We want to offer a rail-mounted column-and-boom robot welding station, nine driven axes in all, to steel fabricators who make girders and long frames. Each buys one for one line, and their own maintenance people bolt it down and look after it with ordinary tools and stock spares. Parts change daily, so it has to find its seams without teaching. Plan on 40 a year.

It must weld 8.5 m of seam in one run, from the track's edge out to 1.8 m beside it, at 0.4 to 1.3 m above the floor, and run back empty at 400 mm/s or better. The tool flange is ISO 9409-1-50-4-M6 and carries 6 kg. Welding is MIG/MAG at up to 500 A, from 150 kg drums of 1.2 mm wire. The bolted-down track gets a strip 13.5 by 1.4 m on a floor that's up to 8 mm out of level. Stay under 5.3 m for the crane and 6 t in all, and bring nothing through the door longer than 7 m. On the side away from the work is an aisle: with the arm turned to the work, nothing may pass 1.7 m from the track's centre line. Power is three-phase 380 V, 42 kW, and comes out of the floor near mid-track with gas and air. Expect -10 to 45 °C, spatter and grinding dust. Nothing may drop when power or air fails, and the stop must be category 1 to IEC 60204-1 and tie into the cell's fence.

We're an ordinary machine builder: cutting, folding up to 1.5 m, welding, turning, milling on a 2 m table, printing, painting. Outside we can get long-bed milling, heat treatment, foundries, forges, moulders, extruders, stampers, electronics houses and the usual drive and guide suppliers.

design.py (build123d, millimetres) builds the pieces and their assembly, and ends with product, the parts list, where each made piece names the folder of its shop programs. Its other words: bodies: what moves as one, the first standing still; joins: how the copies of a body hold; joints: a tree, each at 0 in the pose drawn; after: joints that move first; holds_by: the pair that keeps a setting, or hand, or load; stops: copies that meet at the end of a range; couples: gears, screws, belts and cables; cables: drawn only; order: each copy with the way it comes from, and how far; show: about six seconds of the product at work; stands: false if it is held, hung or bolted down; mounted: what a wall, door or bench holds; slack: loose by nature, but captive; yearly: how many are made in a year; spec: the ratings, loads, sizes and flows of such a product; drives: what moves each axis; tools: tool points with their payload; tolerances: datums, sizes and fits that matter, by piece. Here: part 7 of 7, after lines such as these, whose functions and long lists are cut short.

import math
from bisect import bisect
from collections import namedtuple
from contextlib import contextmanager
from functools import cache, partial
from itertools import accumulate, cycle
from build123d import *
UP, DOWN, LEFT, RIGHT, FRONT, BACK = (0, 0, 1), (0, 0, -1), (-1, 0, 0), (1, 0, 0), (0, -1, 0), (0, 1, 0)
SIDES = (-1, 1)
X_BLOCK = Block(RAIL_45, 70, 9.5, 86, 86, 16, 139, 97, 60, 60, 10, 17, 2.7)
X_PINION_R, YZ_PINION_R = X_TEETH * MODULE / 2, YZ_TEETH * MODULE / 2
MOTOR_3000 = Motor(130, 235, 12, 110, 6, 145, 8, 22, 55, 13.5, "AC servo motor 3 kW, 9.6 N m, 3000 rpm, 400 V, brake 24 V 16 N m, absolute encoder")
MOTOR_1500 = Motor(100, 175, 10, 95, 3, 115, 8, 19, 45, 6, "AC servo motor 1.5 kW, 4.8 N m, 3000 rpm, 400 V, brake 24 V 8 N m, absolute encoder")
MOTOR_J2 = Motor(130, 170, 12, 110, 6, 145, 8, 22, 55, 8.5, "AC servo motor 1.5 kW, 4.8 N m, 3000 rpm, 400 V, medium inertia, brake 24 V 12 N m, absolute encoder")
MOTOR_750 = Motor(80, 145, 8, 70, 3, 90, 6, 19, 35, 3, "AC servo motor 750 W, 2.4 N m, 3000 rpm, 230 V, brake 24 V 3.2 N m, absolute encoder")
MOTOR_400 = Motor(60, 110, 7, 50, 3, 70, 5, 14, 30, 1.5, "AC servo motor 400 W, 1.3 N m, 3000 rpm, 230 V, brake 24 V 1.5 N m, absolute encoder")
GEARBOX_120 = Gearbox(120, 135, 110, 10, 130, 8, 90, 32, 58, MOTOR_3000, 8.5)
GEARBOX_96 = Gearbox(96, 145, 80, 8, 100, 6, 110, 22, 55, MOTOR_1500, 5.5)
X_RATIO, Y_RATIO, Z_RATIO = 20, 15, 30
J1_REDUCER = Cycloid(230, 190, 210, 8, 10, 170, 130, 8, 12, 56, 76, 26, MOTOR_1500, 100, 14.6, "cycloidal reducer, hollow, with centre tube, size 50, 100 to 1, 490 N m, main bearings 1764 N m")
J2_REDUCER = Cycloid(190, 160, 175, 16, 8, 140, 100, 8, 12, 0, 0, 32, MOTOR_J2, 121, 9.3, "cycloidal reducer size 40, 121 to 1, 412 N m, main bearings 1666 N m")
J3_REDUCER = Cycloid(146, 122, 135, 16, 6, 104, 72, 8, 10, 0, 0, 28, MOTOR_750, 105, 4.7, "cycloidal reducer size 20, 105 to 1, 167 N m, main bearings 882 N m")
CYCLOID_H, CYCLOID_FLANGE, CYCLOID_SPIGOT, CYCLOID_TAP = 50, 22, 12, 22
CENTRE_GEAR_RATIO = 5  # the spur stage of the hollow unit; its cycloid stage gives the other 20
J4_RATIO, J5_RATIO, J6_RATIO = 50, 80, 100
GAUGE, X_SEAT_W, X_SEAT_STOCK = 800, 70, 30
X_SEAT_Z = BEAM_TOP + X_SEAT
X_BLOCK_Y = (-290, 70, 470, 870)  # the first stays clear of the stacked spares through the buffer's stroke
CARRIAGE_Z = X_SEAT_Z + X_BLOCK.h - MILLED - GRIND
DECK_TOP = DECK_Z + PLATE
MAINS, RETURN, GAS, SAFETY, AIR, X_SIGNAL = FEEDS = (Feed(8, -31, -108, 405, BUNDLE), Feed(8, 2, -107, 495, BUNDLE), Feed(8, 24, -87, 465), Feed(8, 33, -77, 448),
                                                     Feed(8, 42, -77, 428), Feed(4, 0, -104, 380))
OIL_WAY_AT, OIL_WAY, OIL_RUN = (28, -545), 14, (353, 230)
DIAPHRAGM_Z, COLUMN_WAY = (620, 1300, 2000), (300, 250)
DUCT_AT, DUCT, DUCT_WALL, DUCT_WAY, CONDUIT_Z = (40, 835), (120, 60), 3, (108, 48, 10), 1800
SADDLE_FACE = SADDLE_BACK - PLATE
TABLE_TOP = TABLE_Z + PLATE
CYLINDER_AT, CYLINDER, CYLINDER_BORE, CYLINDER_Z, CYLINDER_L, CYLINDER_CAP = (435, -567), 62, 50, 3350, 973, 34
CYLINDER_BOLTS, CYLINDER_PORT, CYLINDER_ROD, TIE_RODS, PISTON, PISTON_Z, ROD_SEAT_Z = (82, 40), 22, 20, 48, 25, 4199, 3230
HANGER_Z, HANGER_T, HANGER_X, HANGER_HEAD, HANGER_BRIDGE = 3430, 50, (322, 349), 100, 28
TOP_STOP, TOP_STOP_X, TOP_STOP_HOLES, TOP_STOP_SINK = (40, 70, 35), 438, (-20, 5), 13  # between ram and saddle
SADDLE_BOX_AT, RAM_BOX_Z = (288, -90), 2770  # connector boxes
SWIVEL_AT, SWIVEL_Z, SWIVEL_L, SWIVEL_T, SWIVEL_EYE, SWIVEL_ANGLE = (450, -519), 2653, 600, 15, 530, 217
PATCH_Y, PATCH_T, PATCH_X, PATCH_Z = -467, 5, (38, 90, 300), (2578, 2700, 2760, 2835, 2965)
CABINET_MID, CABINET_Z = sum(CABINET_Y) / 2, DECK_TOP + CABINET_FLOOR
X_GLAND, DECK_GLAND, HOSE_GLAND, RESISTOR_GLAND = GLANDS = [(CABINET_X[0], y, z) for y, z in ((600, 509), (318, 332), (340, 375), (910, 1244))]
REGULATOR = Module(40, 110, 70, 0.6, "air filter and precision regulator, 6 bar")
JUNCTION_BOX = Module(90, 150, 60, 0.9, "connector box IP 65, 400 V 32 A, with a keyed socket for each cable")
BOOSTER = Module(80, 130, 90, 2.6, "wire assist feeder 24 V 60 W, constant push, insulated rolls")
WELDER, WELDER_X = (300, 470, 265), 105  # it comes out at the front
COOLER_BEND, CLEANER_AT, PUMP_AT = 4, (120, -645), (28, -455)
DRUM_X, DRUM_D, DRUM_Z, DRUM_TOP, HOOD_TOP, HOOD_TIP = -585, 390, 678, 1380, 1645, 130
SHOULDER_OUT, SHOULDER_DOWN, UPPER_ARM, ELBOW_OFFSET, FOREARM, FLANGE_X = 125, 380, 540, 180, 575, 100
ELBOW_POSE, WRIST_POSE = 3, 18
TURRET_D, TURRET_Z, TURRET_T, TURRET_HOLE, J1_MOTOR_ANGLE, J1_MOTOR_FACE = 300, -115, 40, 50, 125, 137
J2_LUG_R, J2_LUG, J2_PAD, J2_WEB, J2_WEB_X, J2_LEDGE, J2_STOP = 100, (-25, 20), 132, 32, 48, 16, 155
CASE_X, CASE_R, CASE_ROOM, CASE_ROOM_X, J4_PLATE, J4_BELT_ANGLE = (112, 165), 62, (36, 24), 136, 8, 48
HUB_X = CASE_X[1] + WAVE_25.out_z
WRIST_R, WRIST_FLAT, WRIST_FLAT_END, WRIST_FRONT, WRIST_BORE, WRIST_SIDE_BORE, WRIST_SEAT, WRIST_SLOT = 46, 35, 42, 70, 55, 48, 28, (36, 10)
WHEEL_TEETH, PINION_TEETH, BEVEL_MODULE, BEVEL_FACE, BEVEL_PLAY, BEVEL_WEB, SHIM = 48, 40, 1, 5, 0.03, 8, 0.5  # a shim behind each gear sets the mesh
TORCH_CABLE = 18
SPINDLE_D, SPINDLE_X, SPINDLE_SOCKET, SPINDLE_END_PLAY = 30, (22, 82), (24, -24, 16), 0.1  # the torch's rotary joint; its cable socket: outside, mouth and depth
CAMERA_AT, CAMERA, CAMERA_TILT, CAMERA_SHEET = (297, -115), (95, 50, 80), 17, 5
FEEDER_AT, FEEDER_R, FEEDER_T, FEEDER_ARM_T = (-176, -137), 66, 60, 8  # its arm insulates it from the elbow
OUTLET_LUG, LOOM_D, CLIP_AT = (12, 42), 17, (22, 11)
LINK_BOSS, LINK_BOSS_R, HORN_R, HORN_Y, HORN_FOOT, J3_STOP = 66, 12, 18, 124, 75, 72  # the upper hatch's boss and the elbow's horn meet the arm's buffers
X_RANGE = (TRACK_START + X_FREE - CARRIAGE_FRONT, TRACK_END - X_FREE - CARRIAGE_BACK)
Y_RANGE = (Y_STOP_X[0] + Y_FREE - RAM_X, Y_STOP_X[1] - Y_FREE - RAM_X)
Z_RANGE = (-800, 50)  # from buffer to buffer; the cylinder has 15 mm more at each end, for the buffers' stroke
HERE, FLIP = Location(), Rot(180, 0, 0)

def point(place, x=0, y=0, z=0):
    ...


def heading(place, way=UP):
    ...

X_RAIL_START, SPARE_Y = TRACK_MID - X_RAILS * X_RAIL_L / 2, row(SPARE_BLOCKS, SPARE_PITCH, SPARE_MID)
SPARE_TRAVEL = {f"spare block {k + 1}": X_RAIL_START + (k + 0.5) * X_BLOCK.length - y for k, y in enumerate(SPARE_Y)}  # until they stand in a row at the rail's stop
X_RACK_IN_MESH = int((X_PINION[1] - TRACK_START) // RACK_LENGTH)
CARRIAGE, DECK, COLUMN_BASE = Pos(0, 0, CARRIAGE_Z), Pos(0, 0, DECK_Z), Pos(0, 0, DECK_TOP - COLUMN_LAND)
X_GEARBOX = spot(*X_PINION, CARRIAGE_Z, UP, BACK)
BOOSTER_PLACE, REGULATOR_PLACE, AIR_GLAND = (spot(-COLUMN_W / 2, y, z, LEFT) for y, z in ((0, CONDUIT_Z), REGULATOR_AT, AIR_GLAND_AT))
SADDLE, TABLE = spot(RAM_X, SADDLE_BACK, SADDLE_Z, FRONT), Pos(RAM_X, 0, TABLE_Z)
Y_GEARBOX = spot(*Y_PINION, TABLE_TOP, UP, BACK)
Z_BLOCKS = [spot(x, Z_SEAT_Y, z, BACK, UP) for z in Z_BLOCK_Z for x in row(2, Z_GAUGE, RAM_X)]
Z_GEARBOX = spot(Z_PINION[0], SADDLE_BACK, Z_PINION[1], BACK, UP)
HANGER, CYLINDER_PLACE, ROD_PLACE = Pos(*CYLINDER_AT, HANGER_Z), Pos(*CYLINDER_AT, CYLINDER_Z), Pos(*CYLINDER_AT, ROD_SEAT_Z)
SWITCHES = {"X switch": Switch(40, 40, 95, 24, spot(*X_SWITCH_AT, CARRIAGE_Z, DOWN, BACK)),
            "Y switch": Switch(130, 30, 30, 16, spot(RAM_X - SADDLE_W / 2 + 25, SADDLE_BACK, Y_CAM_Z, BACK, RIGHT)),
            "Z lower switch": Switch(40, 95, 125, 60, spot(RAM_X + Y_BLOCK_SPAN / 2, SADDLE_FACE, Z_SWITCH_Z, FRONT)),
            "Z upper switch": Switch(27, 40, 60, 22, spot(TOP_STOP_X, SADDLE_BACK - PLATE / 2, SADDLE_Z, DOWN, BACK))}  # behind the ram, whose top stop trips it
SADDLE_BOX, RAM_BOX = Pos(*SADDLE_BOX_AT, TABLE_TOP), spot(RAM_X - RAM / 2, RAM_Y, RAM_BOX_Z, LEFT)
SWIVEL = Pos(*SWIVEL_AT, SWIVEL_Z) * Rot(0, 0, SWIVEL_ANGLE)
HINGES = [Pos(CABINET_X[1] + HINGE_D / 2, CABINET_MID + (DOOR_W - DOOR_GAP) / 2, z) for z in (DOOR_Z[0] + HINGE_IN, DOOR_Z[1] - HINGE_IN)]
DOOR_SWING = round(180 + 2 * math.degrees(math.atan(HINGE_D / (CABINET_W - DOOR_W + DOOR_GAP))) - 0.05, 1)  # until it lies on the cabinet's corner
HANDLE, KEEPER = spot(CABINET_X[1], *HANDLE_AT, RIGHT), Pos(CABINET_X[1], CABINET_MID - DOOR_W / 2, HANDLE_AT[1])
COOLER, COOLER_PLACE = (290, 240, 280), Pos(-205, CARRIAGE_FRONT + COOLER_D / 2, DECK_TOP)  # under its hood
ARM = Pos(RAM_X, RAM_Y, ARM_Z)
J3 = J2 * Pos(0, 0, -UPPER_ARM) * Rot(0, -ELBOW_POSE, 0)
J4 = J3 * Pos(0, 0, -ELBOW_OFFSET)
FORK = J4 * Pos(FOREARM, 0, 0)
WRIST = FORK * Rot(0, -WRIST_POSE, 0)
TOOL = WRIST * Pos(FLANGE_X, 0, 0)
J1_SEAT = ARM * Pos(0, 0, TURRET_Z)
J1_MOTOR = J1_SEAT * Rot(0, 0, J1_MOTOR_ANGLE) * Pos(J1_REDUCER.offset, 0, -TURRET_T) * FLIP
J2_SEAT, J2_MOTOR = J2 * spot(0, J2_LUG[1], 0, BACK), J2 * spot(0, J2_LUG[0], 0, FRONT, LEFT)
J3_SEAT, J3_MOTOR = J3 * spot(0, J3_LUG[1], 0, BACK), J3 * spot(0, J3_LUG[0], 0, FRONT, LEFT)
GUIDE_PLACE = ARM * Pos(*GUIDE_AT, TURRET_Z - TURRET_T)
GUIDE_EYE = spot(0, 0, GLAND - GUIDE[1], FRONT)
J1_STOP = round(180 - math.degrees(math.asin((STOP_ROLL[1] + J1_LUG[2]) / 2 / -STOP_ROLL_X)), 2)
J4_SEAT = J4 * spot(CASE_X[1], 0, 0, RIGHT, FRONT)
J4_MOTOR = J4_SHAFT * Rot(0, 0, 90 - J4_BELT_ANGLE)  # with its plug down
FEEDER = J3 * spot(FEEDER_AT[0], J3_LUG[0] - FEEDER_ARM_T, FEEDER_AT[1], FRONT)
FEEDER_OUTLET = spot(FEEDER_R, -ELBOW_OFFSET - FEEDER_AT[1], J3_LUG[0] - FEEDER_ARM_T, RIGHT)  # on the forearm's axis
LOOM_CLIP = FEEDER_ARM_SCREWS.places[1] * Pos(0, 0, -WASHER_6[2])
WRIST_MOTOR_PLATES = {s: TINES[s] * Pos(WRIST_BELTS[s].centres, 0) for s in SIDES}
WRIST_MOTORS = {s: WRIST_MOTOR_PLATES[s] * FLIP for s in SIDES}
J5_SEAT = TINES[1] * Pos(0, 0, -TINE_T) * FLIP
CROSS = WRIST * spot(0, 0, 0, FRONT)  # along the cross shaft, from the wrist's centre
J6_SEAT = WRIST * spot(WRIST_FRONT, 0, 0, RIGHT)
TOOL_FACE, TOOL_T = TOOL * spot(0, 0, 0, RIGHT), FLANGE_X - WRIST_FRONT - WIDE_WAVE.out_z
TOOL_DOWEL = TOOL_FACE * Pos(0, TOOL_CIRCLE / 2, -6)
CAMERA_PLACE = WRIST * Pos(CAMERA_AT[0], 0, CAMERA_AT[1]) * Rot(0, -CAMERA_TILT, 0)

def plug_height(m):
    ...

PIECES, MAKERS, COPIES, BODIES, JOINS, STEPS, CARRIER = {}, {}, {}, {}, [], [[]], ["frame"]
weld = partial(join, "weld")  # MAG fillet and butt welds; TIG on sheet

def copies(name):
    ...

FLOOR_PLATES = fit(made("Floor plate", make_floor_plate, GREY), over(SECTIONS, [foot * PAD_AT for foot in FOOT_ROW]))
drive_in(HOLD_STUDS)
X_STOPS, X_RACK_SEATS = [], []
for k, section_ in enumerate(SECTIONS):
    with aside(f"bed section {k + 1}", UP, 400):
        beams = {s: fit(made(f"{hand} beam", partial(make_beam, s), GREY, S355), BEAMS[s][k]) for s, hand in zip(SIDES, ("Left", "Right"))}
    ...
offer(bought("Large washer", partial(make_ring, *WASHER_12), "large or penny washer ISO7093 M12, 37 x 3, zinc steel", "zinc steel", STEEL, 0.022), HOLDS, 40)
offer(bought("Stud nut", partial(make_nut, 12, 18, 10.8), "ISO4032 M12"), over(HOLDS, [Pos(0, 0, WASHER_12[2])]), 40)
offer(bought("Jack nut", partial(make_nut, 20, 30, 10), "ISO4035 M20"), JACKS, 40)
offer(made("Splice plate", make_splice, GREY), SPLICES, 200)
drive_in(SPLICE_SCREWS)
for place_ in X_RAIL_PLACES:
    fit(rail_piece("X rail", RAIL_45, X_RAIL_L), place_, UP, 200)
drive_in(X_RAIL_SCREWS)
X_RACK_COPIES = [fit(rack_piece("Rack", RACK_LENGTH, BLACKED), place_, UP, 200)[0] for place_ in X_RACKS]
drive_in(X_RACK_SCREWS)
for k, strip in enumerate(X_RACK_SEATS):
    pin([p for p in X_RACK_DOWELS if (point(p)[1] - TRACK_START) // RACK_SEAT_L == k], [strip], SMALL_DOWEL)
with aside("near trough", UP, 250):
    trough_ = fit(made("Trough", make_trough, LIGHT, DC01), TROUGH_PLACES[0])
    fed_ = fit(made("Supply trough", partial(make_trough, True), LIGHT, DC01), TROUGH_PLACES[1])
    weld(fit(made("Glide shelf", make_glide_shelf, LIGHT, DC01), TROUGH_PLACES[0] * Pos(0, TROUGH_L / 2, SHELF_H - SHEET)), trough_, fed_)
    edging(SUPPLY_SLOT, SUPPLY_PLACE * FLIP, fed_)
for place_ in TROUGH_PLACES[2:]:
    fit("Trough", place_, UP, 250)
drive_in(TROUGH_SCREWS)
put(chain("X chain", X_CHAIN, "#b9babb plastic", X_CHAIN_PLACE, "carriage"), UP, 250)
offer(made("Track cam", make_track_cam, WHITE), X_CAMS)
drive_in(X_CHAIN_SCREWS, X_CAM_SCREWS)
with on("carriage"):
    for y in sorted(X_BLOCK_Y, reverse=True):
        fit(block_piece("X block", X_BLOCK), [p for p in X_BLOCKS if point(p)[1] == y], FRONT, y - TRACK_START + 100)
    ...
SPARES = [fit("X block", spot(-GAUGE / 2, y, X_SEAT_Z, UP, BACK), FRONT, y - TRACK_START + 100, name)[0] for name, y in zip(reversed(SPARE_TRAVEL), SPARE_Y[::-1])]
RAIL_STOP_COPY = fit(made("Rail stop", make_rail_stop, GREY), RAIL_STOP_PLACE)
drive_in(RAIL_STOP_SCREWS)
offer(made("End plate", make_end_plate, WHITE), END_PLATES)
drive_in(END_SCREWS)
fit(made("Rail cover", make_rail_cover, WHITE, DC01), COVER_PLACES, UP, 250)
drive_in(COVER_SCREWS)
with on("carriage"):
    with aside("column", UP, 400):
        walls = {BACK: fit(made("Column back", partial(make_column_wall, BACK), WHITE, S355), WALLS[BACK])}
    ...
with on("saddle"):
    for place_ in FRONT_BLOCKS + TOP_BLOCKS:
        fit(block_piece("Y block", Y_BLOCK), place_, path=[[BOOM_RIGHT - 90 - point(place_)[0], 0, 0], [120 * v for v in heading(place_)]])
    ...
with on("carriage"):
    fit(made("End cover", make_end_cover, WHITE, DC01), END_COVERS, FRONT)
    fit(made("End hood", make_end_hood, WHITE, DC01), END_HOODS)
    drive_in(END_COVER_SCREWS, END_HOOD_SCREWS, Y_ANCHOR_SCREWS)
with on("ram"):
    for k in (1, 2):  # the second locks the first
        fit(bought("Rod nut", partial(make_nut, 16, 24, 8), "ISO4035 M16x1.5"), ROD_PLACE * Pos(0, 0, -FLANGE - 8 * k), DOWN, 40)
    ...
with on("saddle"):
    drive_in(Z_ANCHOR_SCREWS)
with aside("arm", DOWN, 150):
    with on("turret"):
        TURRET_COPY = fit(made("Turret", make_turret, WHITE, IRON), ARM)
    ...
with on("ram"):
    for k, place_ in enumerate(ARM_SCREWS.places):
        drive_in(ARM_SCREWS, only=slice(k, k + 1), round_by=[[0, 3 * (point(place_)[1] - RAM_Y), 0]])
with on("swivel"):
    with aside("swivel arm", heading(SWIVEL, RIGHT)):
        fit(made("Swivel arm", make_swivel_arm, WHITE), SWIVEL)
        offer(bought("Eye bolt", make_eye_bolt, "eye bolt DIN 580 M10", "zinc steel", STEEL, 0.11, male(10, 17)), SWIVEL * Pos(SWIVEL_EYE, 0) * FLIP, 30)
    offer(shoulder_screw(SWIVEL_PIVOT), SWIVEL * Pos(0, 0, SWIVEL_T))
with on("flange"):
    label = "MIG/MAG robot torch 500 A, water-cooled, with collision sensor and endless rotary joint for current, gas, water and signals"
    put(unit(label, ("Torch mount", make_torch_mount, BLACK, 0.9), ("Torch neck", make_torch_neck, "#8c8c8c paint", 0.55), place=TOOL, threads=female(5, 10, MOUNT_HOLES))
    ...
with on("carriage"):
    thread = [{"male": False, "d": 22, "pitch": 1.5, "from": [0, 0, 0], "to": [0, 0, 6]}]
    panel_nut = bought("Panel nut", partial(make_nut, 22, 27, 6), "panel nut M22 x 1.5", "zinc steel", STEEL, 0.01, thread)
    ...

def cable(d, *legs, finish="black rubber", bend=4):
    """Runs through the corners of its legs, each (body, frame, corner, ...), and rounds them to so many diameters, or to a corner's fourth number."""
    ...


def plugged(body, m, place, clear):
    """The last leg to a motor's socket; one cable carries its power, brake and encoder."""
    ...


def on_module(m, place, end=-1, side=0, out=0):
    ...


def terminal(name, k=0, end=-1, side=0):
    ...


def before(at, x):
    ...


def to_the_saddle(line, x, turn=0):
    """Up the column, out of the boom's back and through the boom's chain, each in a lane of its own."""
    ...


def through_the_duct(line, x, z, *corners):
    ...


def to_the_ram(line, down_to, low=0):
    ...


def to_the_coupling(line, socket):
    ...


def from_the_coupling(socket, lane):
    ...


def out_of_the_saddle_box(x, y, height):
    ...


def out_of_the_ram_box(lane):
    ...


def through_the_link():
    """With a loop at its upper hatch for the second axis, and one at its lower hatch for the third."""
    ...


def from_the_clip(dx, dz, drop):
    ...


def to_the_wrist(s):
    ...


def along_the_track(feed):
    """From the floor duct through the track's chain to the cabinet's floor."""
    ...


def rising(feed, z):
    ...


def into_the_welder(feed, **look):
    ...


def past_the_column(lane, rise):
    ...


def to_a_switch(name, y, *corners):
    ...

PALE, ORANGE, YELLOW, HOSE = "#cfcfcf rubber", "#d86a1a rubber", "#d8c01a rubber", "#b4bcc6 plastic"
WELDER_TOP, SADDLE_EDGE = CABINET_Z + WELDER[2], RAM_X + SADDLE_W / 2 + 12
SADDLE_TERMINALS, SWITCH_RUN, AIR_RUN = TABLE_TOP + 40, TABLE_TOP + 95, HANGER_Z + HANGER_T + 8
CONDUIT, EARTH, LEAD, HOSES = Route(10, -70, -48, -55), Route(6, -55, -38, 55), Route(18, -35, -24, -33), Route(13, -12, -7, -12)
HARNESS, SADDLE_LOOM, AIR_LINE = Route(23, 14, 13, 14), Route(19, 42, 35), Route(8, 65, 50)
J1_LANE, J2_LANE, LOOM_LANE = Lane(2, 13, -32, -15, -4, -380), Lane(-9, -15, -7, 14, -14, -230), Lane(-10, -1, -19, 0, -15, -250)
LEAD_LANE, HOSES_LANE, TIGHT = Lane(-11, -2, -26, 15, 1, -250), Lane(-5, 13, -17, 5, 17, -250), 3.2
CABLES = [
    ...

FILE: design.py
    # Up the column: the saddle's loom, the arm's harness in one length to the ram's box, and the wire booster's lead
    cable(SADDLE_LOOM.d, *through_the_duct(SADDLE_LOOM, 8, DUCT_AT[1] + 10, terminal("Large drive", 1), before(terminal("Large drive", 1), 200), (200, 517, DUCT_AT[1] + 10), (8, 517, DUCT_AT[1] + 10)),
          ("saddle", SADDLE_BOX, (-150, 20, 35), (-JUNCTION_BOX.w / 2, 20, 35))),
    cable(HARNESS.d, *through_the_duct(HARNESS, 36, DUCT_AT[1] + 9, terminal("Large drive", 0), before(terminal("Large drive", 0), 200), (200, 419, DUCT_AT[1] + 15), (36, 419, DUCT_AT[1] + 9)),
          *to_the_ram(HARNESS, PATCH_Z[4] - 45), ("ram", RAM_BOX, (0, PATCH_Z[4] - 45 - RAM_BOX_Z, 35), (0, JUNCTION_BOX.h / 2, 35))),
    cable(5, ("carriage", HERE, terminal("Power supply", end=1, side=-18), before(terminal("Power supply", end=1, side=-18), 110), (110, 480, DUCT_AT[1] - 18), (20, 440, DUCT_AT[1] - 18), (20, 100, DUCT_AT[1] - 18)),
          ("carriage", BOOSTER_PLACE, (-100, -60, -230), (0, -8.5, -60), (0, -8.5, 0))),
    # On the saddle
    cable(10, out_of_the_saddle_box(-20, 35, 3790), ("saddle", HERE, (400, 60, 3790)), plugged("saddle", MOTOR_1500, Y_GEARBOX * Pos(0, 0, GEARBOX_96.length), 85), finish=PALE),
    cable(11, out_of_the_saddle_box(5, 35, 3755), plugged("saddle", MOTOR_3000, Z_GEARBOX * Pos(0, 0, GEARBOX_120.length), 51), finish=PALE),
    cable(4, ("saddle", SADDLE_BOX, (-JUNCTION_BOX.w / 2, -40, 20), (-85, -40, 20)), ("saddle", SWITCHES["Y switch"].place, (-65, -95, 15), (-65, -15, 15)), finish=PALE),
    to_a_switch("Z lower switch", 45, (350, 10, SWITCH_RUN + 70), (SADDLE_EDGE, 10, SWITCH_RUN + 70), (SADDLE_EDGE, SADDLE_FACE - 12, TABLE_TOP + 25), [(77, 0, 12), (15, 0, 12)]),
    to_a_switch("Z upper switch", 38, (350, 16, SWITCH_RUN + 70), (SADDLE_EDGE + 6, 16, SWITCH_RUN + 70), (SADDLE_EDGE + 6, SADDLE_FACE, TABLE_TOP + 25), [(0, SADDLE_EDGE + 6 - TOP_STOP_X, 12), (0, 20, 12)]),
    # From their plugs on the ram's box through the first axis: the cables of J1 and J2, and the elbow's loom, whose sleeve ends at its clip
    cable(9, *out_of_the_ram_box(J1_LANE), ("turret", J1_MOTOR, (plug_height(MOTOR_1500) + 42, 0, 225)), plugged("turret", MOTOR_1500, J1_MOTOR, 42), finish=PALE, bend=TIGHT),
    cable(9, *out_of_the_ram_box(J2_LANE), ("turret", ARM, (0, -60, -300)), plugged("turret", MOTOR_J2, J2_MOTOR, 50), finish=PALE, bend=TIGHT),
    cable(LOOM_D, *out_of_the_ram_box(LOOM_LANE), *through_the_link(), ("elbow", LOOM_CLIP, (CLIP_AT[0], 50, CLIP_AT[1]), (CLIP_AT[0], -7, CLIP_AT[1])), finish=PALE, bend=TIGHT),
    # The welding lead, 95 mm2, and the sleeve with its gas and water hoses: to the coupling on the ram, then in a free loop behind the arm to the feeder
    cable(LEAD.d, *through_the_duct(LEAD, 78, DUCT_AT[1] - 10, (78, 410, WELDER_TOP), (78, 410, DUCT_AT[1] - 10)), *to_the_coupling(LEAD, "lead"), finish=PALE),
    cable(HOSES.d, *through_the_duct(HOSES, 57, DUCT_AT[1] - 12, (57, 400, WELDER_TOP), (57, 400, DUCT_AT[1] - 12)), *to_the_coupling(HOSES, "hoses"), finish=PALE),
    cable(LEAD.d, *from_the_coupling("lead", LEAD_LANE), ("turret", ARM, (-75, -60, -390)), ("upper arm", ARM, (-330, 30, -640)), ("elbow", J3, (-125, OUTLET_LUG[1], 80)),
          ("elbow", FEEDER * FEEDER_OUTLET, (120, -OUTLET_LUG[1], OUTLET_LUG[0]), (7, -OUTLET_LUG[1], OUTLET_LUG[0])), finish=PALE, bend=TIGHT),
    cable(HOSES.d, *from_the_coupling("hoses", HOSES_LANE), ("turret", ARM, (-143, -41, -380)), ("upper arm", ARM, (-350, 15, -640)),
          ("elbow", J3, (-150, 15, 80), (-135, 5, -90), (-135, 5, 18 - ELBOW_OFFSET)), finish=PALE, bend=TIGHT),
    # The wire runs on rollers in its conduit; the booster draws it from the drum and pushes it to the feeder
    cable(CONDUIT.d, ("carriage", HERE, (DRUM_X, 0, HOOD_TOP), (DRUM_X, 0, CONDUIT_Z)), ("carriage", BOOSTER_PLACE, (0, 0, BOOSTER.d)), finish=PALE, bend=15),
    cable(CONDUIT.d, ("carriage", BOOSTER_PLACE, (0, 0, 0), (0, 0, -190)), *to_the_saddle(CONDUIT, -60, 100), *to_the_ram(CONDUIT, PATCH_Z[3] - 35, 60),
          ("swivel", SWIVEL, (SWIVEL_EYE, -200, -23), (SWIVEL_EYE, 200, -23)), ("turret", GUIDE_PLACE * GUIDE_EYE, (0, 0, 260), (0, 0, -190)),
          ("elbow", J4, (-420, 100, 300), (-400, 0, 0), (FEEDER_AT[0] - 40, 0, 0)), finish=PALE, bend=14),
    # From the loom's clip on
    cable(8, from_the_clip(-3, 3, 60), ("elbow", J3, (-88, -94, -100)), plugged("elbow", MOTOR_750, J3_MOTOR, 37)),
    cable(6, from_the_clip(-4, -4, 70), ("elbow", J3, (FEEDER_AT[0] + FEEDER_R + 4, -45, -110))),
    cable(6, from_the_clip(1, 0, 95), ("elbow", J4, (-40, -12, -2), (5, -12, -2)), plugged("elbow", MOTOR_400, J4_MOTOR, 32), finish=PALE),
    to_the_wrist(1), to_the_wrist(-1),
    # The torch cable holds the water-cooled power hose, water return, gas hose with the liner, and the sensors' wires; its bow between the tines pays out a free loop at either end of J5
    # Its keyed plug sits in the spindle of the torch's rotary joint, so that neither J4 nor J6 twists it
    cable(TORCH_CABLE, ("elbow", FEEDER * FEEDER_OUTLET, (0, 0, 43)), ("elbow", J4, (-10, 0, 3), (CASE_X[0], 0, 3)), ("forearm", J4, (HUB_X + 30, 0, 3)), ("forearm", FORK, (-230, 0, 20), (-130, 0, -120)),
          ("wrist", WRIST, (-20, 0, 0), (WRIST_FRONT, 0, 0)), ("rotary joint", TOOL, (sum(SPINDLE_SOCKET[1:]), 0, 0)), finish=PALE),
    cable(5, ("flange", TOOL, (75, 20, -13), (75, 40, -40), (95, 40, -120)), ("flange", CAMERA_PLACE, (-CAMERA[0] / 2 - 25, 15, -10), (-CAMERA[0] / 2, 15, -10))),
    # An oil line to each row of the track's blocks; the metering tees at the blocks and the pinion are left out
    *(cable(4, ("carriage", HERE, (PUMP_AT[0] + 3 * s, PUMP_AT[1] - 42, DECK_TOP + 30), (OIL_WAY_AT[0] + 3 * s, OIL_WAY_AT[1], DECK_TOP + 30), (OIL_WAY_AT[0] + 3 * s, OIL_WAY_AT[1], CARRIAGE_Z - 11, 12),
                (s * OIL_RUN[0], OIL_WAY_AT[1], OIL_RUN[1]), (s * OIL_RUN[0], X_BLOCK_Y[-1] - 90, OIL_RUN[1]), (s * (OIL_RUN[0] - 25), X_BLOCK_Y[-1] - 50, OIL_RUN[1]),
                (s * (OIL_RUN[0] - 25), X_BLOCK_Y[-1], OIL_RUN[1]), (s * (GAUGE - X_BLOCK.w) / 2, X_BLOCK_Y[-1], OIL_RUN[1])), finish=HOSE) for s in SIDES),
    # Shielding gas and cooling water to the welder; air to the regulator on the column, the torch cleaner and the balance cylinder
    into_the_welder(GAS, finish=HOSE),
    *(cable(8, ("carriage", HERE, (x, CABINET_MID - WELDER[1] / 2, HOSE_GLAND[2] - 3), (x, HOSE_GLAND[1] + lane, HOSE_GLAND[2] - 3), *past_the_column(lane, -3), (x - 260, -365 - lane, HOSE_GLAND[2] - 3),
                (x - 260, point(COOLER_PLACE, y=COOLER[1] / 2)[1], HOSE_GLAND[2] - 3)), finish=HOSE) for x, lane in ((20, -4.5), (0, 4.5))),
    cable(AIR.d, *along_the_track(AIR), ("carriage", HERE, rising(AIR, HOSE_GLAND[2] + 5), (AIR.x, HOSE_GLAND[1], HOSE_GLAND[2] + 5), (-380, HOSE_GLAND[1], HOSE_GLAND[2] + 5),
                                         on_module(REGULATOR, REGULATOR_PLACE, side=-8, out=50), on_module(REGULATOR, REGULATOR_PLACE, side=-8)), finish=HOSE),
    cable(6, ("carriage", HERE, on_module(REGULATOR, REGULATOR_PLACE, side=8), on_module(REGULATOR, REGULATOR_PLACE, side=8, out=30), (-360, -365, HOSE_GLAND[2] + 10),
              (CLEANER_AT[0] + 30, -365, HOSE_GLAND[2] + 10), (CLEANER_AT[0] + 30, CLEANER_AT[1] + 32, HOSE_GLAND[2] + 10)), finish=HOSE),
    cable(AIR_LINE.d, ("carriage", HERE, on_module(REGULATOR, REGULATOR_PLACE, 1), on_module(REGULATOR, REGULATOR_PLACE, 1, out=40)), ("carriage", AIR_GLAND, (0, 0, REGULATOR.d + 40), (0, 0, -160)),
          ("carriage", HERE, (-35, AIR_LINE.y, DIAPHRAGM_Z[0])), *to_the_saddle(AIR_LINE, -35),
          ("saddle", HERE, (200, -189, TABLE_TOP + 18), (HANGER_X[0] + 2, -189, TABLE_TOP + 18), (HANGER_X[0] + 2, -270, TABLE_TOP + 18), (HANGER_X[0] + 2, -270, AIR_RUN), (HANGER_X[0] + 2, CYLINDER_AT[1] - 70, AIR_RUN)),
          ("saddle", CYLINDER_PLACE, (0, -70, CYLINDER_PORT), (0, -CYLINDER / 2, CYLINDER_PORT)), finish=HOSE),
]


if __name__ == "__main__":
    assembly = Compound(children=[
        *copies("Floor plate"),  # Floor plate
        *copies("Stud M12x70"),  # Stud M12x70
        *copies("Left beam"),  # Left beam
        *copies("Right beam"),  # Right beam
        *copies("Splice backing"),  # Splice backing
        *copies("Cross member"),  # Cross member
        *copies("End member"),  # End member
        *copies("Near floor sheet"),  # Near floor sheet
        *copies("Earth lug"),  # Earth lug
        *copies("Cap screw M6x8, thread lock"),  # Cap screw M6x8, thread lock
        *copies("Floor strip"),  # Floor strip
        *copies("Rail seat"),  # Rail seat
        *copies("Rack seat"),  # Rack seat
        *copies("Foot"),  # Foot
        *copies("Foot gusset"),  # Foot gusset
        *copies("Post foot"),  # Post foot
        *copies("Stop post"),  # Stop post
        *copies("Post gusset"),  # Post gusset
        *copies("Cap screw M10x30"),  # Cap screw M10x30
        *copies("Set screw M20x50"),  # Set screw M20x50
        *copies("Buffer 63"),  # Buffer 63
        *copies("Far floor sheet"),  # Far floor sheet
        *copies("Large washer"),  # Large washer
        *copies("Stud nut"),  # Stud nut
        *copies("Jack nut"),  # Jack nut
        *copies("Splice plate"),  # Splice plate
        *copies("Cap screw M12x50"),  # Cap screw M12x50
        *copies("X rail"),  # X rail
        *copies("Cap screw M12x35"),  # Cap screw M12x35
        *copies("Rack"),  # Rack
        *copies("Cap screw M8x35"),  # Cap screw M8x35
        *copies("Dowel 8x40"),  # Dowel 8x40
        *copies("Trough"),  # Trough
        *copies("Supply trough"),  # Supply trough
        *copies("Glide shelf"),  # Glide shelf
        *copies("Edge trim 104x90"),  # Edge trim 104x90
        *copies("Button screw M6x8, thread lock"),  # Button screw M6x8, thread lock
        *copies("X chain"),  # X chain
        *copies("X chain end"),  # X chain end
        *copies("Track cam"),  # Track cam
        *copies("Switch cam"),  # Switch cam
        *copies("Button screw M6x12, thread lock"),  # Button screw M6x12, thread lock
        *copies("Button screw M5x25, thread lock"),  # Button screw M5x25, thread lock
        *copies("X block"),  # X block
        *copies("Left carriage plate"),  # Left carriage plate
        *copies("Right carriage plate"),  # Right carriage plate
        *copies("Deck"),  # Deck
        *copies("X switch"),  # X switch
        *copies("Cap screw M5x20"),  # Cap screw M5x20
        *copies("Drive plate"),  # Drive plate
        *copies("Cap screw M10x40"),  # Cap screw M10x40
        *copies("X gearbox"),  # X gearbox
        *copies("X gearbox output"),  # X gearbox output
        *copies("X gearbox input"),  # X gearbox input
        *copies("X pinion"),  # X pinion
        *copies("End washer 37"),  # End washer 37
        *copies("Button screw M10x20, thread lock"),  # Button screw M10x20, thread lock
        *copies("Set screw M6x8"),  # Set screw M6x8
        *copies("Cap screw M8x25"),  # Cap screw M8x25
        *copies("Slide motor stator"),  # Slide motor stator
        *copies("Slide motor brake"),  # Slide motor brake
        *copies("Slide motor encoder"),  # Slide motor encoder
        *copies("Slide motor rotor"),  # Slide motor rotor
        *copies("Cap screw M10x35"),  # Cap screw M10x35
        *copies("Button screw M6x40, thread lock"),  # Button screw M6x40, thread lock
        *copies("Rail stop"),  # Rail stop
        *copies("Cap screw M6x65"),  # Cap screw M6x65
        *copies("End plate"),  # End plate
        *copies("Button screw M5x10, thread lock"),  # Button screw M5x10, thread lock
        *copies("Rail cover"),  # Rail cover
        *copies("Column back"),  # Column back
        *copies("Column left side"),  # Column left side
        *copies("Column right side"),  # Column right side
        *copies("Column diaphragm"),  # Column diaphragm
        *copies("Column front"),  # Column front
        *copies("Column base"),  # Column base
        *copies("Column gusset"),  # Column gusset
        *copies("Cable duct"),  # Cable duct
        *copies("Column cap"),  # Column cap
        *copies("Head cheek"),  # Head cheek
        *copies("Head left side"),  # Head left side
        *copies("Head right side"),  # Head right side
        *copies("Head flange"),  # Head flange
        *copies("Cap screw M20x45"),  # Cap screw M20x45
        *copies("Dowel 12x40"),  # Dowel 12x40
        *copies("Grommet 25x12"),  # Grommet 25x12
        *copies("Air regulator"),  # Air regulator
        *copies("Wire booster"),  # Wire booster
        *copies("Cap screw M5x12"),  # Cap screw M5x12
        *copies("Boom back web"),  # Boom back web
        *copies("Boom top"),  # Boom top
        *copies("Boom soffit"),  # Boom soffit
        *copies("Boom slope"),  # Boom slope
        *copies("Boom diaphragm"),  # Boom diaphragm
        *copies("Boom rib"),  # Boom rib
        *copies("Boom front web"),  # Boom front web
        *copies("Boom left end"),  # Boom left end
        *copies("Boom right end"),  # Boom right end
        *copies("Boom foot"),  # Boom foot
        *copies("Boom lug"),  # Boom lug
        *copies("Front seat"),  # Front seat
        *copies("Left top seat"),  # Left top seat
        *copies("Right top seat"),  # Right top seat
        *copies("Hatch"),  # Hatch
        *copies("Y rail"),  # Y rail
        *copies("Y rack"),  # Y rack
        *copies("Stop block"),  # Stop block
        *copies("Cap screw M10x50"),  # Cap screw M10x50
        *copies("Button screw M5x30, thread lock"),  # Button screw M5x30, thread lock
        *copies("Buffer 30"),  # Buffer 30
        *copies("Chain tray"),  # Chain tray
        *copies("Edge trim 150x56"),  # Edge trim 150x56
        *copies("Tray extension"),  # Tray extension
        *copies("Y block"),  # Y block
        *copies("Saddle plate"),  # Saddle plate
        *copies("Saddle table"),  # Saddle table
        *copies("Saddle rib"),  # Saddle rib
        *copies("Striker"),  # Striker
        *copies("Chain anchor"),  # Chain anchor
        *copies("Lock lug"),  # Lock lug
        *copies("Z gearbox"),  # Z gearbox
        *copies("Z gearbox output"),  # Z gearbox output
        *copies("Z gearbox input"),  # Z gearbox input
        *copies("Z pinion"),  # Z pinion
        *copies("Y switch"),  # Y switch
        *copies("Z lower switch"),  # Z lower switch
        *copies("Z upper switch"),  # Z upper switch
        *copies("Top stop"),  # Top stop
        *copies("Ram tube"),  # Ram tube
        *copies("Ram seat"),  # Ram seat
        *copies("Ram foot"),  # Ram foot
        *copies("Ram rib"),  # Ram rib
        *copies("Ram short rib"),  # Ram short rib
        *copies("Stop backing"),  # Stop backing
        *copies("Ram lid"),  # Ram lid
        *copies("Rod bracket"),  # Rod bracket
        *copies("Swivel lug"),  # Swivel lug
        *copies("Connector plate"),  # Connector plate
        *copies("Swivel bush"),  # Swivel bush
        *copies("Pack coupling"),  # Pack coupling
        *copies("Cap screw M5x10"),  # Cap screw M5x10
        *copies("Z rail"),  # Z rail
        *copies("Z block"),  # Z block
        *copies("Drop stop"),  # Drop stop
        *copies("Cap screw M16x55"),  # Cap screw M16x55
        *copies("Junction box"),  # Junction box
        *copies("Cylinder hanger"),  # Cylinder hanger
        *copies("Cylinder stay"),  # Cylinder stay
        *copies("Cap screw M12x45"),  # Cap screw M12x45
        *copies("Y gearbox"),  # Y gearbox
        *copies("Y gearbox output"),  # Y gearbox output
        *copies("Y gearbox input"),  # Y gearbox input
        *copies("Y pinion"),  # Y pinion
        *copies("End washer 30"),  # End washer 30
        *copies("Cap screw M6x20"),  # Cap screw M6x20
        *copies("Y motor stator"),  # Y motor stator
        *copies("Y motor brake"),  # Y motor brake
        *copies("Y motor encoder"),  # Y motor encoder
        *copies("Y motor rotor"),  # Y motor rotor
        *copies("Motor guard"),  # Motor guard
        *copies("Cap screw M10x25"),  # Cap screw M10x25
        *copies("Cylinder"),  # Cylinder
        *copies("Piston rod"),  # Piston rod
        *copies("Top bracket"),  # Top bracket
        *copies("Cap screw M6x35"),  # Cap screw M6x35
        *copies("Chain driver"),  # Chain driver
        *copies("Cap screw M8x16, thread lock"),  # Cap screw M8x16, thread lock
        *copies("Y chain"),  # Y chain
        *copies("Y chain end"),  # Y chain end
        *copies("Cap screw M6x16"),  # Cap screw M6x16
        *copies("End cover"),  # End cover
        *copies("End hood"),  # End hood
        *copies("Button screw M5x12, thread lock"),  # Button screw M5x12, thread lock
        *copies("Rod nut"),  # Rod nut
        *copies("Cap wrap"),  # Cap wrap
        *copies("Cap cheek"),  # Cap cheek
        *copies("Z chain"),  # Z chain
        *copies("Z chain end"),  # Z chain end
        *copies("Chain bracket"),  # Chain bracket
        *copies("Button screw M8x12, thread lock"),  # Button screw M8x12, thread lock
        *copies("Button screw M6x16, thread lock"),  # Button screw M6x16, thread lock
        *copies("Turret"),  # Turret
        *copies("J1 shaft seal"),  # J1 shaft seal
        *copies("J1 reducer case"),  # J1 reducer case
        *copies("J1 reducer output"),  # J1 reducer output
        *copies("J1 input gear"),  # J1 input gear
        *copies("J1 centre gear"),  # J1 centre gear
        *copies("J1 O-ring"),  # J1 O-ring
        *copies("J1 motor O-ring"),  # J1 motor O-ring
        *copies("J1 motor stator"),  # J1 motor stator
        *copies("J1 motor brake"),  # J1 motor brake
        *copies("J1 motor encoder"),  # J1 motor encoder
        *copies("J1 motor rotor"),  # J1 motor rotor
        *copies("J2 reducer case"),  # J2 reducer case
        *copies("J2 reducer output"),  # J2 reducer output
        *copies("J2 input gear"),  # J2 input gear
        *copies("J2 O-ring"),  # J2 O-ring
        *copies("J2 motor O-ring"),  # J2 motor O-ring
        *copies("J2 motor stator"),  # J2 motor stator
        *copies("J2 motor brake"),  # J2 motor brake
        *copies("J2 motor encoder"),  # J2 motor encoder
        *copies("J2 motor rotor"),  # J2 motor rotor
        *copies("Conduit guide"),  # Conduit guide
        *copies("Cap screw M8x20"),  # Cap screw M8x20
        *copies("Cap screw M6x12, thread lock"),  # Cap screw M6x12, thread lock
        *copies("Grommet 25x3"),  # Grommet 25x3
        *copies("Buffer 50"),  # Buffer 50
        *copies("Grease nipple"),  # Grease nipple
        *copies("Arm base"),  # Arm base
        *copies("Box lid"),  # Box lid
        *copies("Grommet 44x3"),  # Grommet 44x3
        *copies("Cap screw M12x40"),  # Cap screw M12x40
        *copies("Stop roll"),  # Stop roll
        *copies("Shoulder screw 16x40, thread lock"),  # Shoulder screw 16x40, thread lock
        *copies("Upper arm"),  # Upper arm
        *copies("Harness hatch"),  # Harness hatch
        *copies("Grommet 36x3"),  # Grommet 36x3
        *copies("Button screw M4x10, thread lock"),  # Button screw M4x10, thread lock
        *copies("Elbow"),  # Elbow
        *copies("J3 reducer case"),  # J3 reducer case
        *copies("J3 reducer output"),  # J3 reducer output
        *copies("J3 input gear"),  # J3 input gear
        *copies("J3 O-ring"),  # J3 O-ring
        *copies("J3 motor O-ring"),  # J3 motor O-ring
        *copies("J3 motor stator"),  # J3 motor stator
        *copies("J3 motor brake"),  # J3 motor brake
        *copies("J3 motor encoder"),  # J3 motor encoder
        *copies("J3 motor rotor"),  # J3 motor rotor
        *copies("J4 unit housing"),  # J4 unit housing
        *copies("J4 flexspline"),  # J4 flexspline
        *copies("J4 wave generator"),  # J4 wave generator
        *copies("Cap screw M4x20"),  # Cap screw M4x20
        *copies("Pulley 60"),  # Pulley 60
        *copies("Cap screw M3x12"),  # Cap screw M3x12
        *copies("J4 motor plate"),  # J4 motor plate
        *copies("J4 motor stator"),  # J4 motor stator
        *copies("J4 motor brake"),  # J4 motor brake
        *copies("J4 motor encoder"),  # J4 motor encoder
        *copies("J4 motor rotor"),  # J4 motor rotor
        *copies("Cap screw M5x14"),  # Cap screw M5x14
        *copies("Pulley 30"),  # Pulley 30
        *copies("Set screw M3x4"),  # Set screw M3x4
        *copies("J4 belt"),  # J4 belt
        *copies("Cap screw M5x16"),  # Cap screw M5x16
        *copies("Elbow cover"),  # Elbow cover
        *copies("Cap screw M4x10"),  # Cap screw M4x10
        *copies("Forearm sleeve"),  # Forearm sleeve
        *copies("Forearm"),  # Forearm
        *copies("J5 unit housing"),  # J5 unit housing
        *copies("J5 flexspline"),  # J5 flexspline
        *copies("J5 wave generator"),  # J5 wave generator
        *copies("Cap screw M3x18"),  # Cap screw M3x18
        *copies("Pulley 40"),  # Pulley 40
        *copies("Wrist body"),  # Wrist body
        *copies("J6 unit housing"),  # J6 unit housing
        *copies("J6 flexspline"),  # J6 flexspline
        *copies("J6 wave generator"),  # J6 wave generator
        *copies("Wheel shim"),  # Wheel shim
        *copies("Bevel wheel"),  # Bevel wheel
        *copies("Wheel bearing outer ring"),  # Wheel bearing outer ring
        *copies("Wheel bearing inner ring"),  # Wheel bearing inner ring
        *copies("Cap screw M3x14"),  # Cap screw M3x14
        *copies("Cable liner"),  # Cable liner
        *copies("Cap screw M4x16"),  # Cap screw M4x16
        *copies("Cartridge"),  # Cartridge
        *copies("Cartridge shim"),  # Cartridge shim
        *copies("Shaft bearing outer ring"),  # Shaft bearing outer ring
        *copies("Shaft bearing inner ring"),  # Shaft bearing inner ring
        *copies("Bevel pinion"),  # Bevel pinion
        *copies("Spacer"),  # Spacer
        *copies("Tine cap"),  # Tine cap
        *copies("Wrist bearing outer ring"),  # Wrist bearing outer ring
        *copies("Wrist bearing inner ring"),  # Wrist bearing inner ring
        *copies("Cap screw M4x12"),  # Cap screw M4x12
        *copies("Pulley 20"),  # Pulley 20
        *copies("Motor plate"),  # Motor plate
        *copies("Wrist motor stator"),  # Wrist motor stator
        *copies("Wrist motor brake"),  # Wrist motor brake
        *copies("Wrist motor encoder"),  # Wrist motor encoder
        *copies("Wrist motor rotor"),  # Wrist motor rotor
        *copies("Pulley 32"),  # Pulley 32
        *copies("J5 belt"),  # J5 belt
        *copies("J6 belt"),  # J6 belt
        *copies("Near side cover"),  # Near side cover
        *copies("Far side cover"),  # Far side cover
        *copies("Tool flange"),  # Tool flange
        *copies("Dowel 6x12"),  # Dowel 6x12
        *copies("Flange sleeve"),  # Flange sleeve
        *copies("Feeder"),  # Feeder
        *copies("Feeder outlet"),  # Feeder outlet
        *copies("Outlet housing"),  # Outlet housing
        *copies("Feeder arm"),  # Feeder arm
        *copies("Washer M6"),  # Washer M6
        *copies("Loom clip"),  # Loom clip
        *copies("Cap screw M6x25"),  # Cap screw M6x25
        *copies("Cap screw M10x45"),  # Cap screw M10x45
        *copies("Shoulder cap"),  # Shoulder cap
        *copies("Elbow cap"),  # Elbow cap
        *copies("Cap screw M16x40"),  # Cap screw M16x40
        *copies("Swivel arm"),  # Swivel arm
        *copies("Eye bolt"),  # Eye bolt
        *copies("Shoulder screw 12x30, thread lock"),  # Shoulder screw 12x30, thread lock
        *copies("Torch mount"),  # Torch mount
        *copies("Torch neck"),  # Torch neck
        *copies("Rotary joint spindle"),  # Rotary joint spindle
        *copies("Torch nozzle"),  # Torch nozzle
        *copies("Camera bracket"),  # Camera bracket
        *copies("Seam camera"),  # Seam camera
        *copies("Camera arm"),  # Camera arm
        *copies("Panel nut"),  # Panel nut
        *copies("Cabinet floor"),  # Cabinet floor
        *copies("Cabinet shell"),  # Cabinet shell
        *copies("Plate spacer"),  # Plate spacer
        *copies("Spacer nut"),  # Spacer nut
        *copies("Braking resistor"),  # Braking resistor
        *copies("Cabinet frame"),  # Cabinet frame
        *copies("Weld nut"),  # Weld nut
        *copies("Door keeper"),  # Door keeper
        *copies("Roof bar"),  # Roof bar
        *copies("Grommet 25x2"),  # Grommet 25x2
        *copies("Edge trim 108x48"),  # Edge trim 108x48
        *copies("Outlet filter"),  # Outlet filter
        *copies("Door"),  # Door
        *copies("Earth stud"),  # Earth stud
        *copies("Earth nut"),  # Earth nut
        *copies("Latch housing"),  # Latch housing
        *copies("Door handle"),  # Door handle
        *copies("Hinge lower half"),  # Hinge lower half
        *copies("Hinge upper half"),  # Hinge upper half
        *copies("Door tongue"),  # Door tongue
        *copies("Cable entry"),  # Cable entry
        *copies("Welding inverter"),  # Welding inverter
        *copies("Air duct"),  # Air duct
        *copies("Mounting plate"),  # Mounting plate
        *copies("Large drive"),  # Large drive
        *copies("Small drive"),  # Small drive
        *copies("Controller"),  # Controller
        *copies("Breaker"),  # Breaker
        *copies("Contactor"),  # Contactor
        *copies("Mains filter"),  # Mains filter
        *copies("Power supply"),  # Power supply
        *copies("Brake relay"),  # Brake relay
        *copies("Branch breakers"),  # Branch breakers
        *copies("Board spacer"),  # Board spacer
        *copies("Brake board"),  # Brake board
        *copies("Cap screw M5x8"),  # Cap screw M5x8
        *copies("Cap screw M3x6"),  # Cap screw M3x6
        *copies("Fan"),  # Fan
        *copies("Stop button"),  # Stop button
        *copies("Isolator"),  # Isolator
        *copies("Isolator body"),  # Isolator body
        *copies("Lower panel"),  # Lower panel
        *copies("Door sill"),  # Door sill
        *copies("Cabinet roof"),  # Cabinet roof
        *copies("Torch cooler"),  # Torch cooler
        *copies("Cooler hood"),  # Cooler hood
        *copies("Cooler front"),  # Cooler front
        *copies("Oil pump"),  # Oil pump
        *copies("Oil pump head"),  # Oil pump head
        *copies("Torch cleaner"),  # Torch cleaner
        *copies("Cleaner guard"),  # Cleaner guard
        *copies("Cleaner tray"),  # Cleaner tray
        *copies("Shelf back"),  # Shelf back
        *copies("Drum shelf"),  # Drum shelf
        *copies("Shelf brace"),  # Shelf brace
        *copies("Cap screw M12x20, thread lock"),  # Cap screw M12x20, thread lock
        *copies("Drum chime"),  # Drum chime
        *copies("Wire drum"),  # Wire drum
        *copies("Wire coil"),  # Wire coil
        *copies("Drum hood"),  # Drum hood
    ])


def hinge(name, on_, moves, place, way=UP, range_=None):
    return {"name": name, "type": "hinge", "on": on_, "moves": moves, "at": point(place), "axis": heading(place, way), **({"range": list(range_)} if range_ else {})}


def slide(name, on_, moves, place, way, range_):
    return {"name": name, "type": "slide", "on": on_, "moves": moves, "at": point(place), "axis": list(way), "range": list(range_)}


def meshed(follows, drive, ratio, between):
    return {"follows": follows, "drive": drive, "ratio": round(ratio, 6), "between": list(between)}


def geared(*couple):
    """Two parts of one bought reducer."""
    return meshed(*couple) | {"unit": True}


def belted(follows, drive, small, large, belt_):
    return {"follows": follows, "drive": drive, "between": small + large, "belt": belt_[0]}


def driven(joint, by, rated, peak, speed, **more):
    return {"joint": joint, "by": by, "rated": rated, "peak": peak, "speed": speed, "brake": True, **more}


product = {
    "name": "Nine-axis rail-mounted column and boom robot welding station",
    "yearly": 40,

    "pieces": PIECES,
    "bodies": BODIES,
    "joins": JOINS,
    "joints": [
        slide("X", "frame", "carriage", CARRIAGE, BACK, X_RANGE) | {"after": SPARE_TRAVEL},  # on its first run to the near end it pushes the spare blocks there
        slide("Y", "carriage", "saddle", SADDLE, RIGHT, Y_RANGE),
        slide("Z", "saddle", "ram", Z_BLOCKS[0], UP, Z_RANGE),
        *(slide(name, "frame", name, Pos(-GAUGE / 2, y, X_SEAT_Z), BACK, (travel, 0)) | {"after": dict(list(SPARE_TRAVEL.items())[:k])}
          for k, ((name, travel), y) in enumerate(zip(SPARE_TRAVEL.items(), SPARE_Y))),
        # J1, J2 forward and J3 folding end at buffers; the controller stops short of them, sets the other ends, and keeps the arm off the column, the cabinet and the ram
        hinge("J1", "ram", "turret", J1_SEAT, UP, (-J1_STOP, J1_STOP)),
        hinge("J2", "turret", "upper arm", J2_SEAT, DOWN, (-75, J2_STOP)),
        hinge("J3", "upper arm", "elbow", J3_SEAT, DOWN, (-150, J3_STOP)),
        hinge("J4", "elbow", "forearm", J4_SEAT, UP, (-170, 170)),
        hinge("J5", "forearm", "wrist", CROSS, UP, (-130 - WRIST_POSE, 130 - WRIST_POSE)),
        hinge("J6", "wrist", "flange", J6_SEAT, UP, (-220, 220)),
        hinge("rotary joint", "flange", "rotary joint", TOOL_FACE),  # it runs free: the torch cable holds its spindle while J4 and J6 turn the torch round it
        *(hinge(f"{axis} {part}", body, f"{axis} {part}", place) for axis, body, place in (("X", "carriage", X_GEARBOX), ("Y", "saddle", Y_GEARBOX), ("Z", "saddle", Z_GEARBOX)) for part in ("pinion", "rotor")),
        *(hinge(name, body, name, place) for name, body, place in (
            ("J1 centre gear", "turret", J1_SEAT), ("J1 rotor", "turret", J1_MOTOR), ("J2 rotor", "turret", J2_MOTOR), ("J3 rotor", "elbow", J3_MOTOR), ("J4 input", "elbow", J4_SEAT), ("J4 rotor", "elbow", J4_MOTOR * FLIP),
            ("J5 input", "forearm", J5_SEAT), ("J5 rotor", "forearm", WRIST_MOTORS[1]), ("J6 input", "wrist", J6_SEAT), ("cross shaft", "wrist", CROSS), ("J6 rotor", "forearm", WRIST_MOTOR_PLATES[-1]))),
        hinge("swivel", "ram", "swivel", SWIVEL) | {"slack": True},  # it follows the wire's conduit
        hinge("door", "carriage", "door", HINGES[0], UP, (0, DOOR_SWING)) | {"after": {"latch": 90}, "holds_by": "hand"},
        hinge("latch", "door", "latch", HANDLE, UP, (0, 90)) | {"holds_by": LATCH_COPIES},
    ],
    "stops": [
        *({"joint": "X", "at": at, "between": [DECK_COPY[0], stop]} for at, stop in zip(X_RANGE, X_STOPS)),
        *({"joint": name, "at": at, "between": list(two)} for (name, at), *two in zip(SPARE_TRAVEL.items(), SPARES[::-1], RAIL_STOP_COPY + SPARES[::-1])),
        *({"joint": "Y", "at": at, "between": [STRIKER_COPY[0], stop]} for at, stop in zip(Y_RANGE, Y_STOP_COPIES)),
        {"joint": "Z", "at": Z_RANGE[0], "between": Z_BUFFERS[:1] + SADDLE_COPY},
        {"joint": "Z", "at": Z_RANGE[1], "between": Z_BUFFERS[1:] + TOP_STOP_COPY},
        *({"joint": "J1", "at": s * J1_STOP, "between": TURRET_COPY + J1_BUFFER} for s in SIDES),
        {"joint": "J2", "at": J2_STOP, "between": LINK_COPY + J2_BUFFER},
        {"joint": "J3", "at": J3_STOP, "between": ELBOW_COPY + J3_BUFFER},
        {"joint": "door", "at": 0, "between": DOOR_COPY + KEEPER_COPY},
        {"joint": "door", "at": DOOR_SWING, "between": DOOR_COPY + FRAME_COPY},
    ],
    "couples": [
        meshed("X pinion", "X", math.degrees(1 / X_PINION_R), X_WHEEL + [X_RACK_COPIES[X_RACK_IN_MESH]]),
        meshed("Y pinion", "Y", math.degrees(1 / YZ_PINION_R), Y_WHEEL + Y_RACK_COPY),
        meshed("Z pinion", "Z", -math.degrees(1 / YZ_PINION_R), Z_WHEEL + Z_RACK_COPY),
        *(geared(f"{axis} rotor", f"{axis} pinion", ratio, gears) for axis, ratio, gears in (("X", X_RATIO, X_GEARS), ("Y", Y_RATIO, Y_GEARS), ("Z", Z_RATIO, Z_GEARS))),
        geared("J1 centre gear", "J1", J1_REDUCER.ratio / CENTRE_GEAR_RATIO, J1_GEARS[1:]), geared("J1 rotor", "J1 centre gear", CENTRE_GEAR_RATIO, J1_GEARS[:2]),
        *(geared(f"{axis} rotor", axis, c.ratio, gears) for axis, c, gears in (("J2", J2_REDUCER, J2_GEARS), ("J3", J3_REDUCER, J3_GEARS))),
        *(geared(f"{axis} input", axis, -ratio, parts[:0:-1]) for axis, ratio, parts in (("J4", J4_RATIO, J4_UNIT), ("J5", J5_RATIO, J5_UNIT), ("J6", J6_RATIO, J6_UNIT))),
        meshed("cross shaft", "J6 input", -WHEEL_TEETH / PINION_TEETH, BEVEL_PINION + BEVEL_WHEEL),
        belted("J4 rotor", "J4 input", J4_SMALL, J4_LARGE, J4_BELT_COPY),
        belted("J5 rotor", "J5 input", WRIST_DRIVES["J5"][1], J5_LARGE, WRIST_DRIVES["J5"][2]),
        # This motor turns with J5 as well; the couple gives J6's share alone
        belted("J6 rotor", "cross shaft", WRIST_DRIVES["J6"][1], J6_LARGE, WRIST_DRIVES["J6"][2]),
    ],
    "drives": [
        driven("X", X_MOTOR, 4400, 11000, 500), driven("Y", Y_MOTOR, 2000, 5000, 500), driven("Z", Z_MOTOR, 7800, 15000, 300),
        # At full speed the motors of J2, J3 and J6 run for a moment above their rated 3000 rpm, well inside their 5000; J5 is geared 100 and J6 120 to 1
        driven("J1", J1_BY, 400, 1100, 180), driven("J2", J2_BY, 412, 1029, 180), driven("J3", J3_BY, 167, 412, 180),
        driven("J4", J4_BY, 39, 98, 180), driven("J5", WRIST_DRIVES["J5"][0], 22, 43, 180), driven("J6", WRIST_DRIVES["J6"][0], 22, 43, 180, **{"with": "J5"}),
    ],
    "tools": [{"on": FLANGE_COPY[0], "at": point(TOOL), "payload_kg": 6}],
    # Supply: 3 x 380 V with neutral and earth, 64 A, by the track's chain to the main switch, the 100 A breaker and the branch breakers. The door needs a key.
    #   400 V 36 A (40 A breaker): to the welding inverter. Its 500 A run by the 95 mm2 lead to the feeder's covered lug and the torch, and back by the work return.
    #   400 V 25 A (25 A breaker): over three poles of both contactors in series, and the filter, to the five large drives (X, Y, Z, J1, J2; 12 A, 36 A peak) and the braking resistor.
    #   230 V 10 A (10 A breaker): one phase, over the fourth pole of both contactors, to the four small drives (J3 to J6; 5.5 A, 17 A peak).
    #   230 V 5 A (6 A breaker): to the torch cooler, the filter fan and the power supply.
    #   24 V 20 A: power supply to the controller, oil pump, torch cleaner, wire booster, feeder and seam camera, and over the brake relay to the brake board (5.5 A, fuse 8 A).
    # Earth: a wire of its own to the track, the deck, the cabinet, its door, the saddle and the ram; the arm's links have it by their motors' cables.
    #   The welding circuit is insulated from all of them: in the pack coupling, by the feeder's roll plate and its laminate arm, and in the torch mount.
    # Each motor has one cable with its phases, earth, brake and encoder: X straight from its drive; Y and Z, with their limit switches, by the saddle's loom and box;
    #   J1 to J6, the feeder and the torch's sensors by the arm's harness, which plugs into the ram's box. The brake board is bare until its circuit is laid out, with one switch for each brake.
    # The four limit switches, the torch's collision sensor and the camera (both by the rotary joint's slip rings and the torch cable) end on the controller.
    # The safety line runs through the track's chain to the cell's fence: fixed stop buttons, the gate's interlock, and the pendant with its enabling switch.
    # These and the cabinet's own stop button go in two channels to the safety module. Stop category 1: the drives brake to rest and the brake relay opens;
    #   0.3 s later, with the brakes shut, safe torque off and both contactors drop out.
    "cables": CABLES,
    "order": STEPS[0],
    "show": [
        {"move": {"X": -450, "Y": 600, "Z": -600, "J1": -25, "J2": 25, "J3": -55, "J4": 30, "J5": -75, "J6": 30}, "seconds": 2},
        {"move": {"X": 550}, "seconds": 2, "steady": True},
        {"move": {"Y": 850, "J1": 15, "J4": -30, "J6": -200}, "seconds": 1.2},
        {"move": {"X": 0, "Y": 0, "Z": 0, "J1": 0, "J2": 0, "J3": 0, "J4": 0, "J5": 0, "J6": 0}, "seconds": 1.8},
    ],
    "stands": False,
    "mounted": FLOOR_PLATES,  # each on two M16 anchors, which are left out
    "tolerances": {
        # The reducers' seats are wider than the boring head: each is milled in a last pass of its own, and every one is gauged
        "Turret": {"features": [{"at": [0, 0, TURRET_Z - CYCLOID_SPIGOT / 2], "d": J1_REDUCER.body, "size": "H7"},
                                {"at": point(ARM.inverse() * J2_SEAT, z=-CYCLOID_SPIGOT / 2), "d": J2_REDUCER.body, "size": "H7"}]},
        "Elbow": {"features": [{"at": point(J3.inverse() * J3_SEAT, z=-CYCLOID_SPIGOT / 2), "d": J3_REDUCER.body, "size": "H7"}]},
        "Tool flange": {"features": [{"at": point(TOOL_FACE.inverse() * TOOL_DOWEL, z=3), "size": "H7", "position": 0.03}]},
        "together": [["Deck", "Column base"], ["Head flange", "Boom foot"], ["Ram foot", "Arm base"], ["Left carriage plate", "Drive plate"]],  # dowel holes are reamed after alignment
    },
    "spec": {"grams": 5200000, "volts": 380, "watts": 42000, "celsius": [-10, 45]},
}
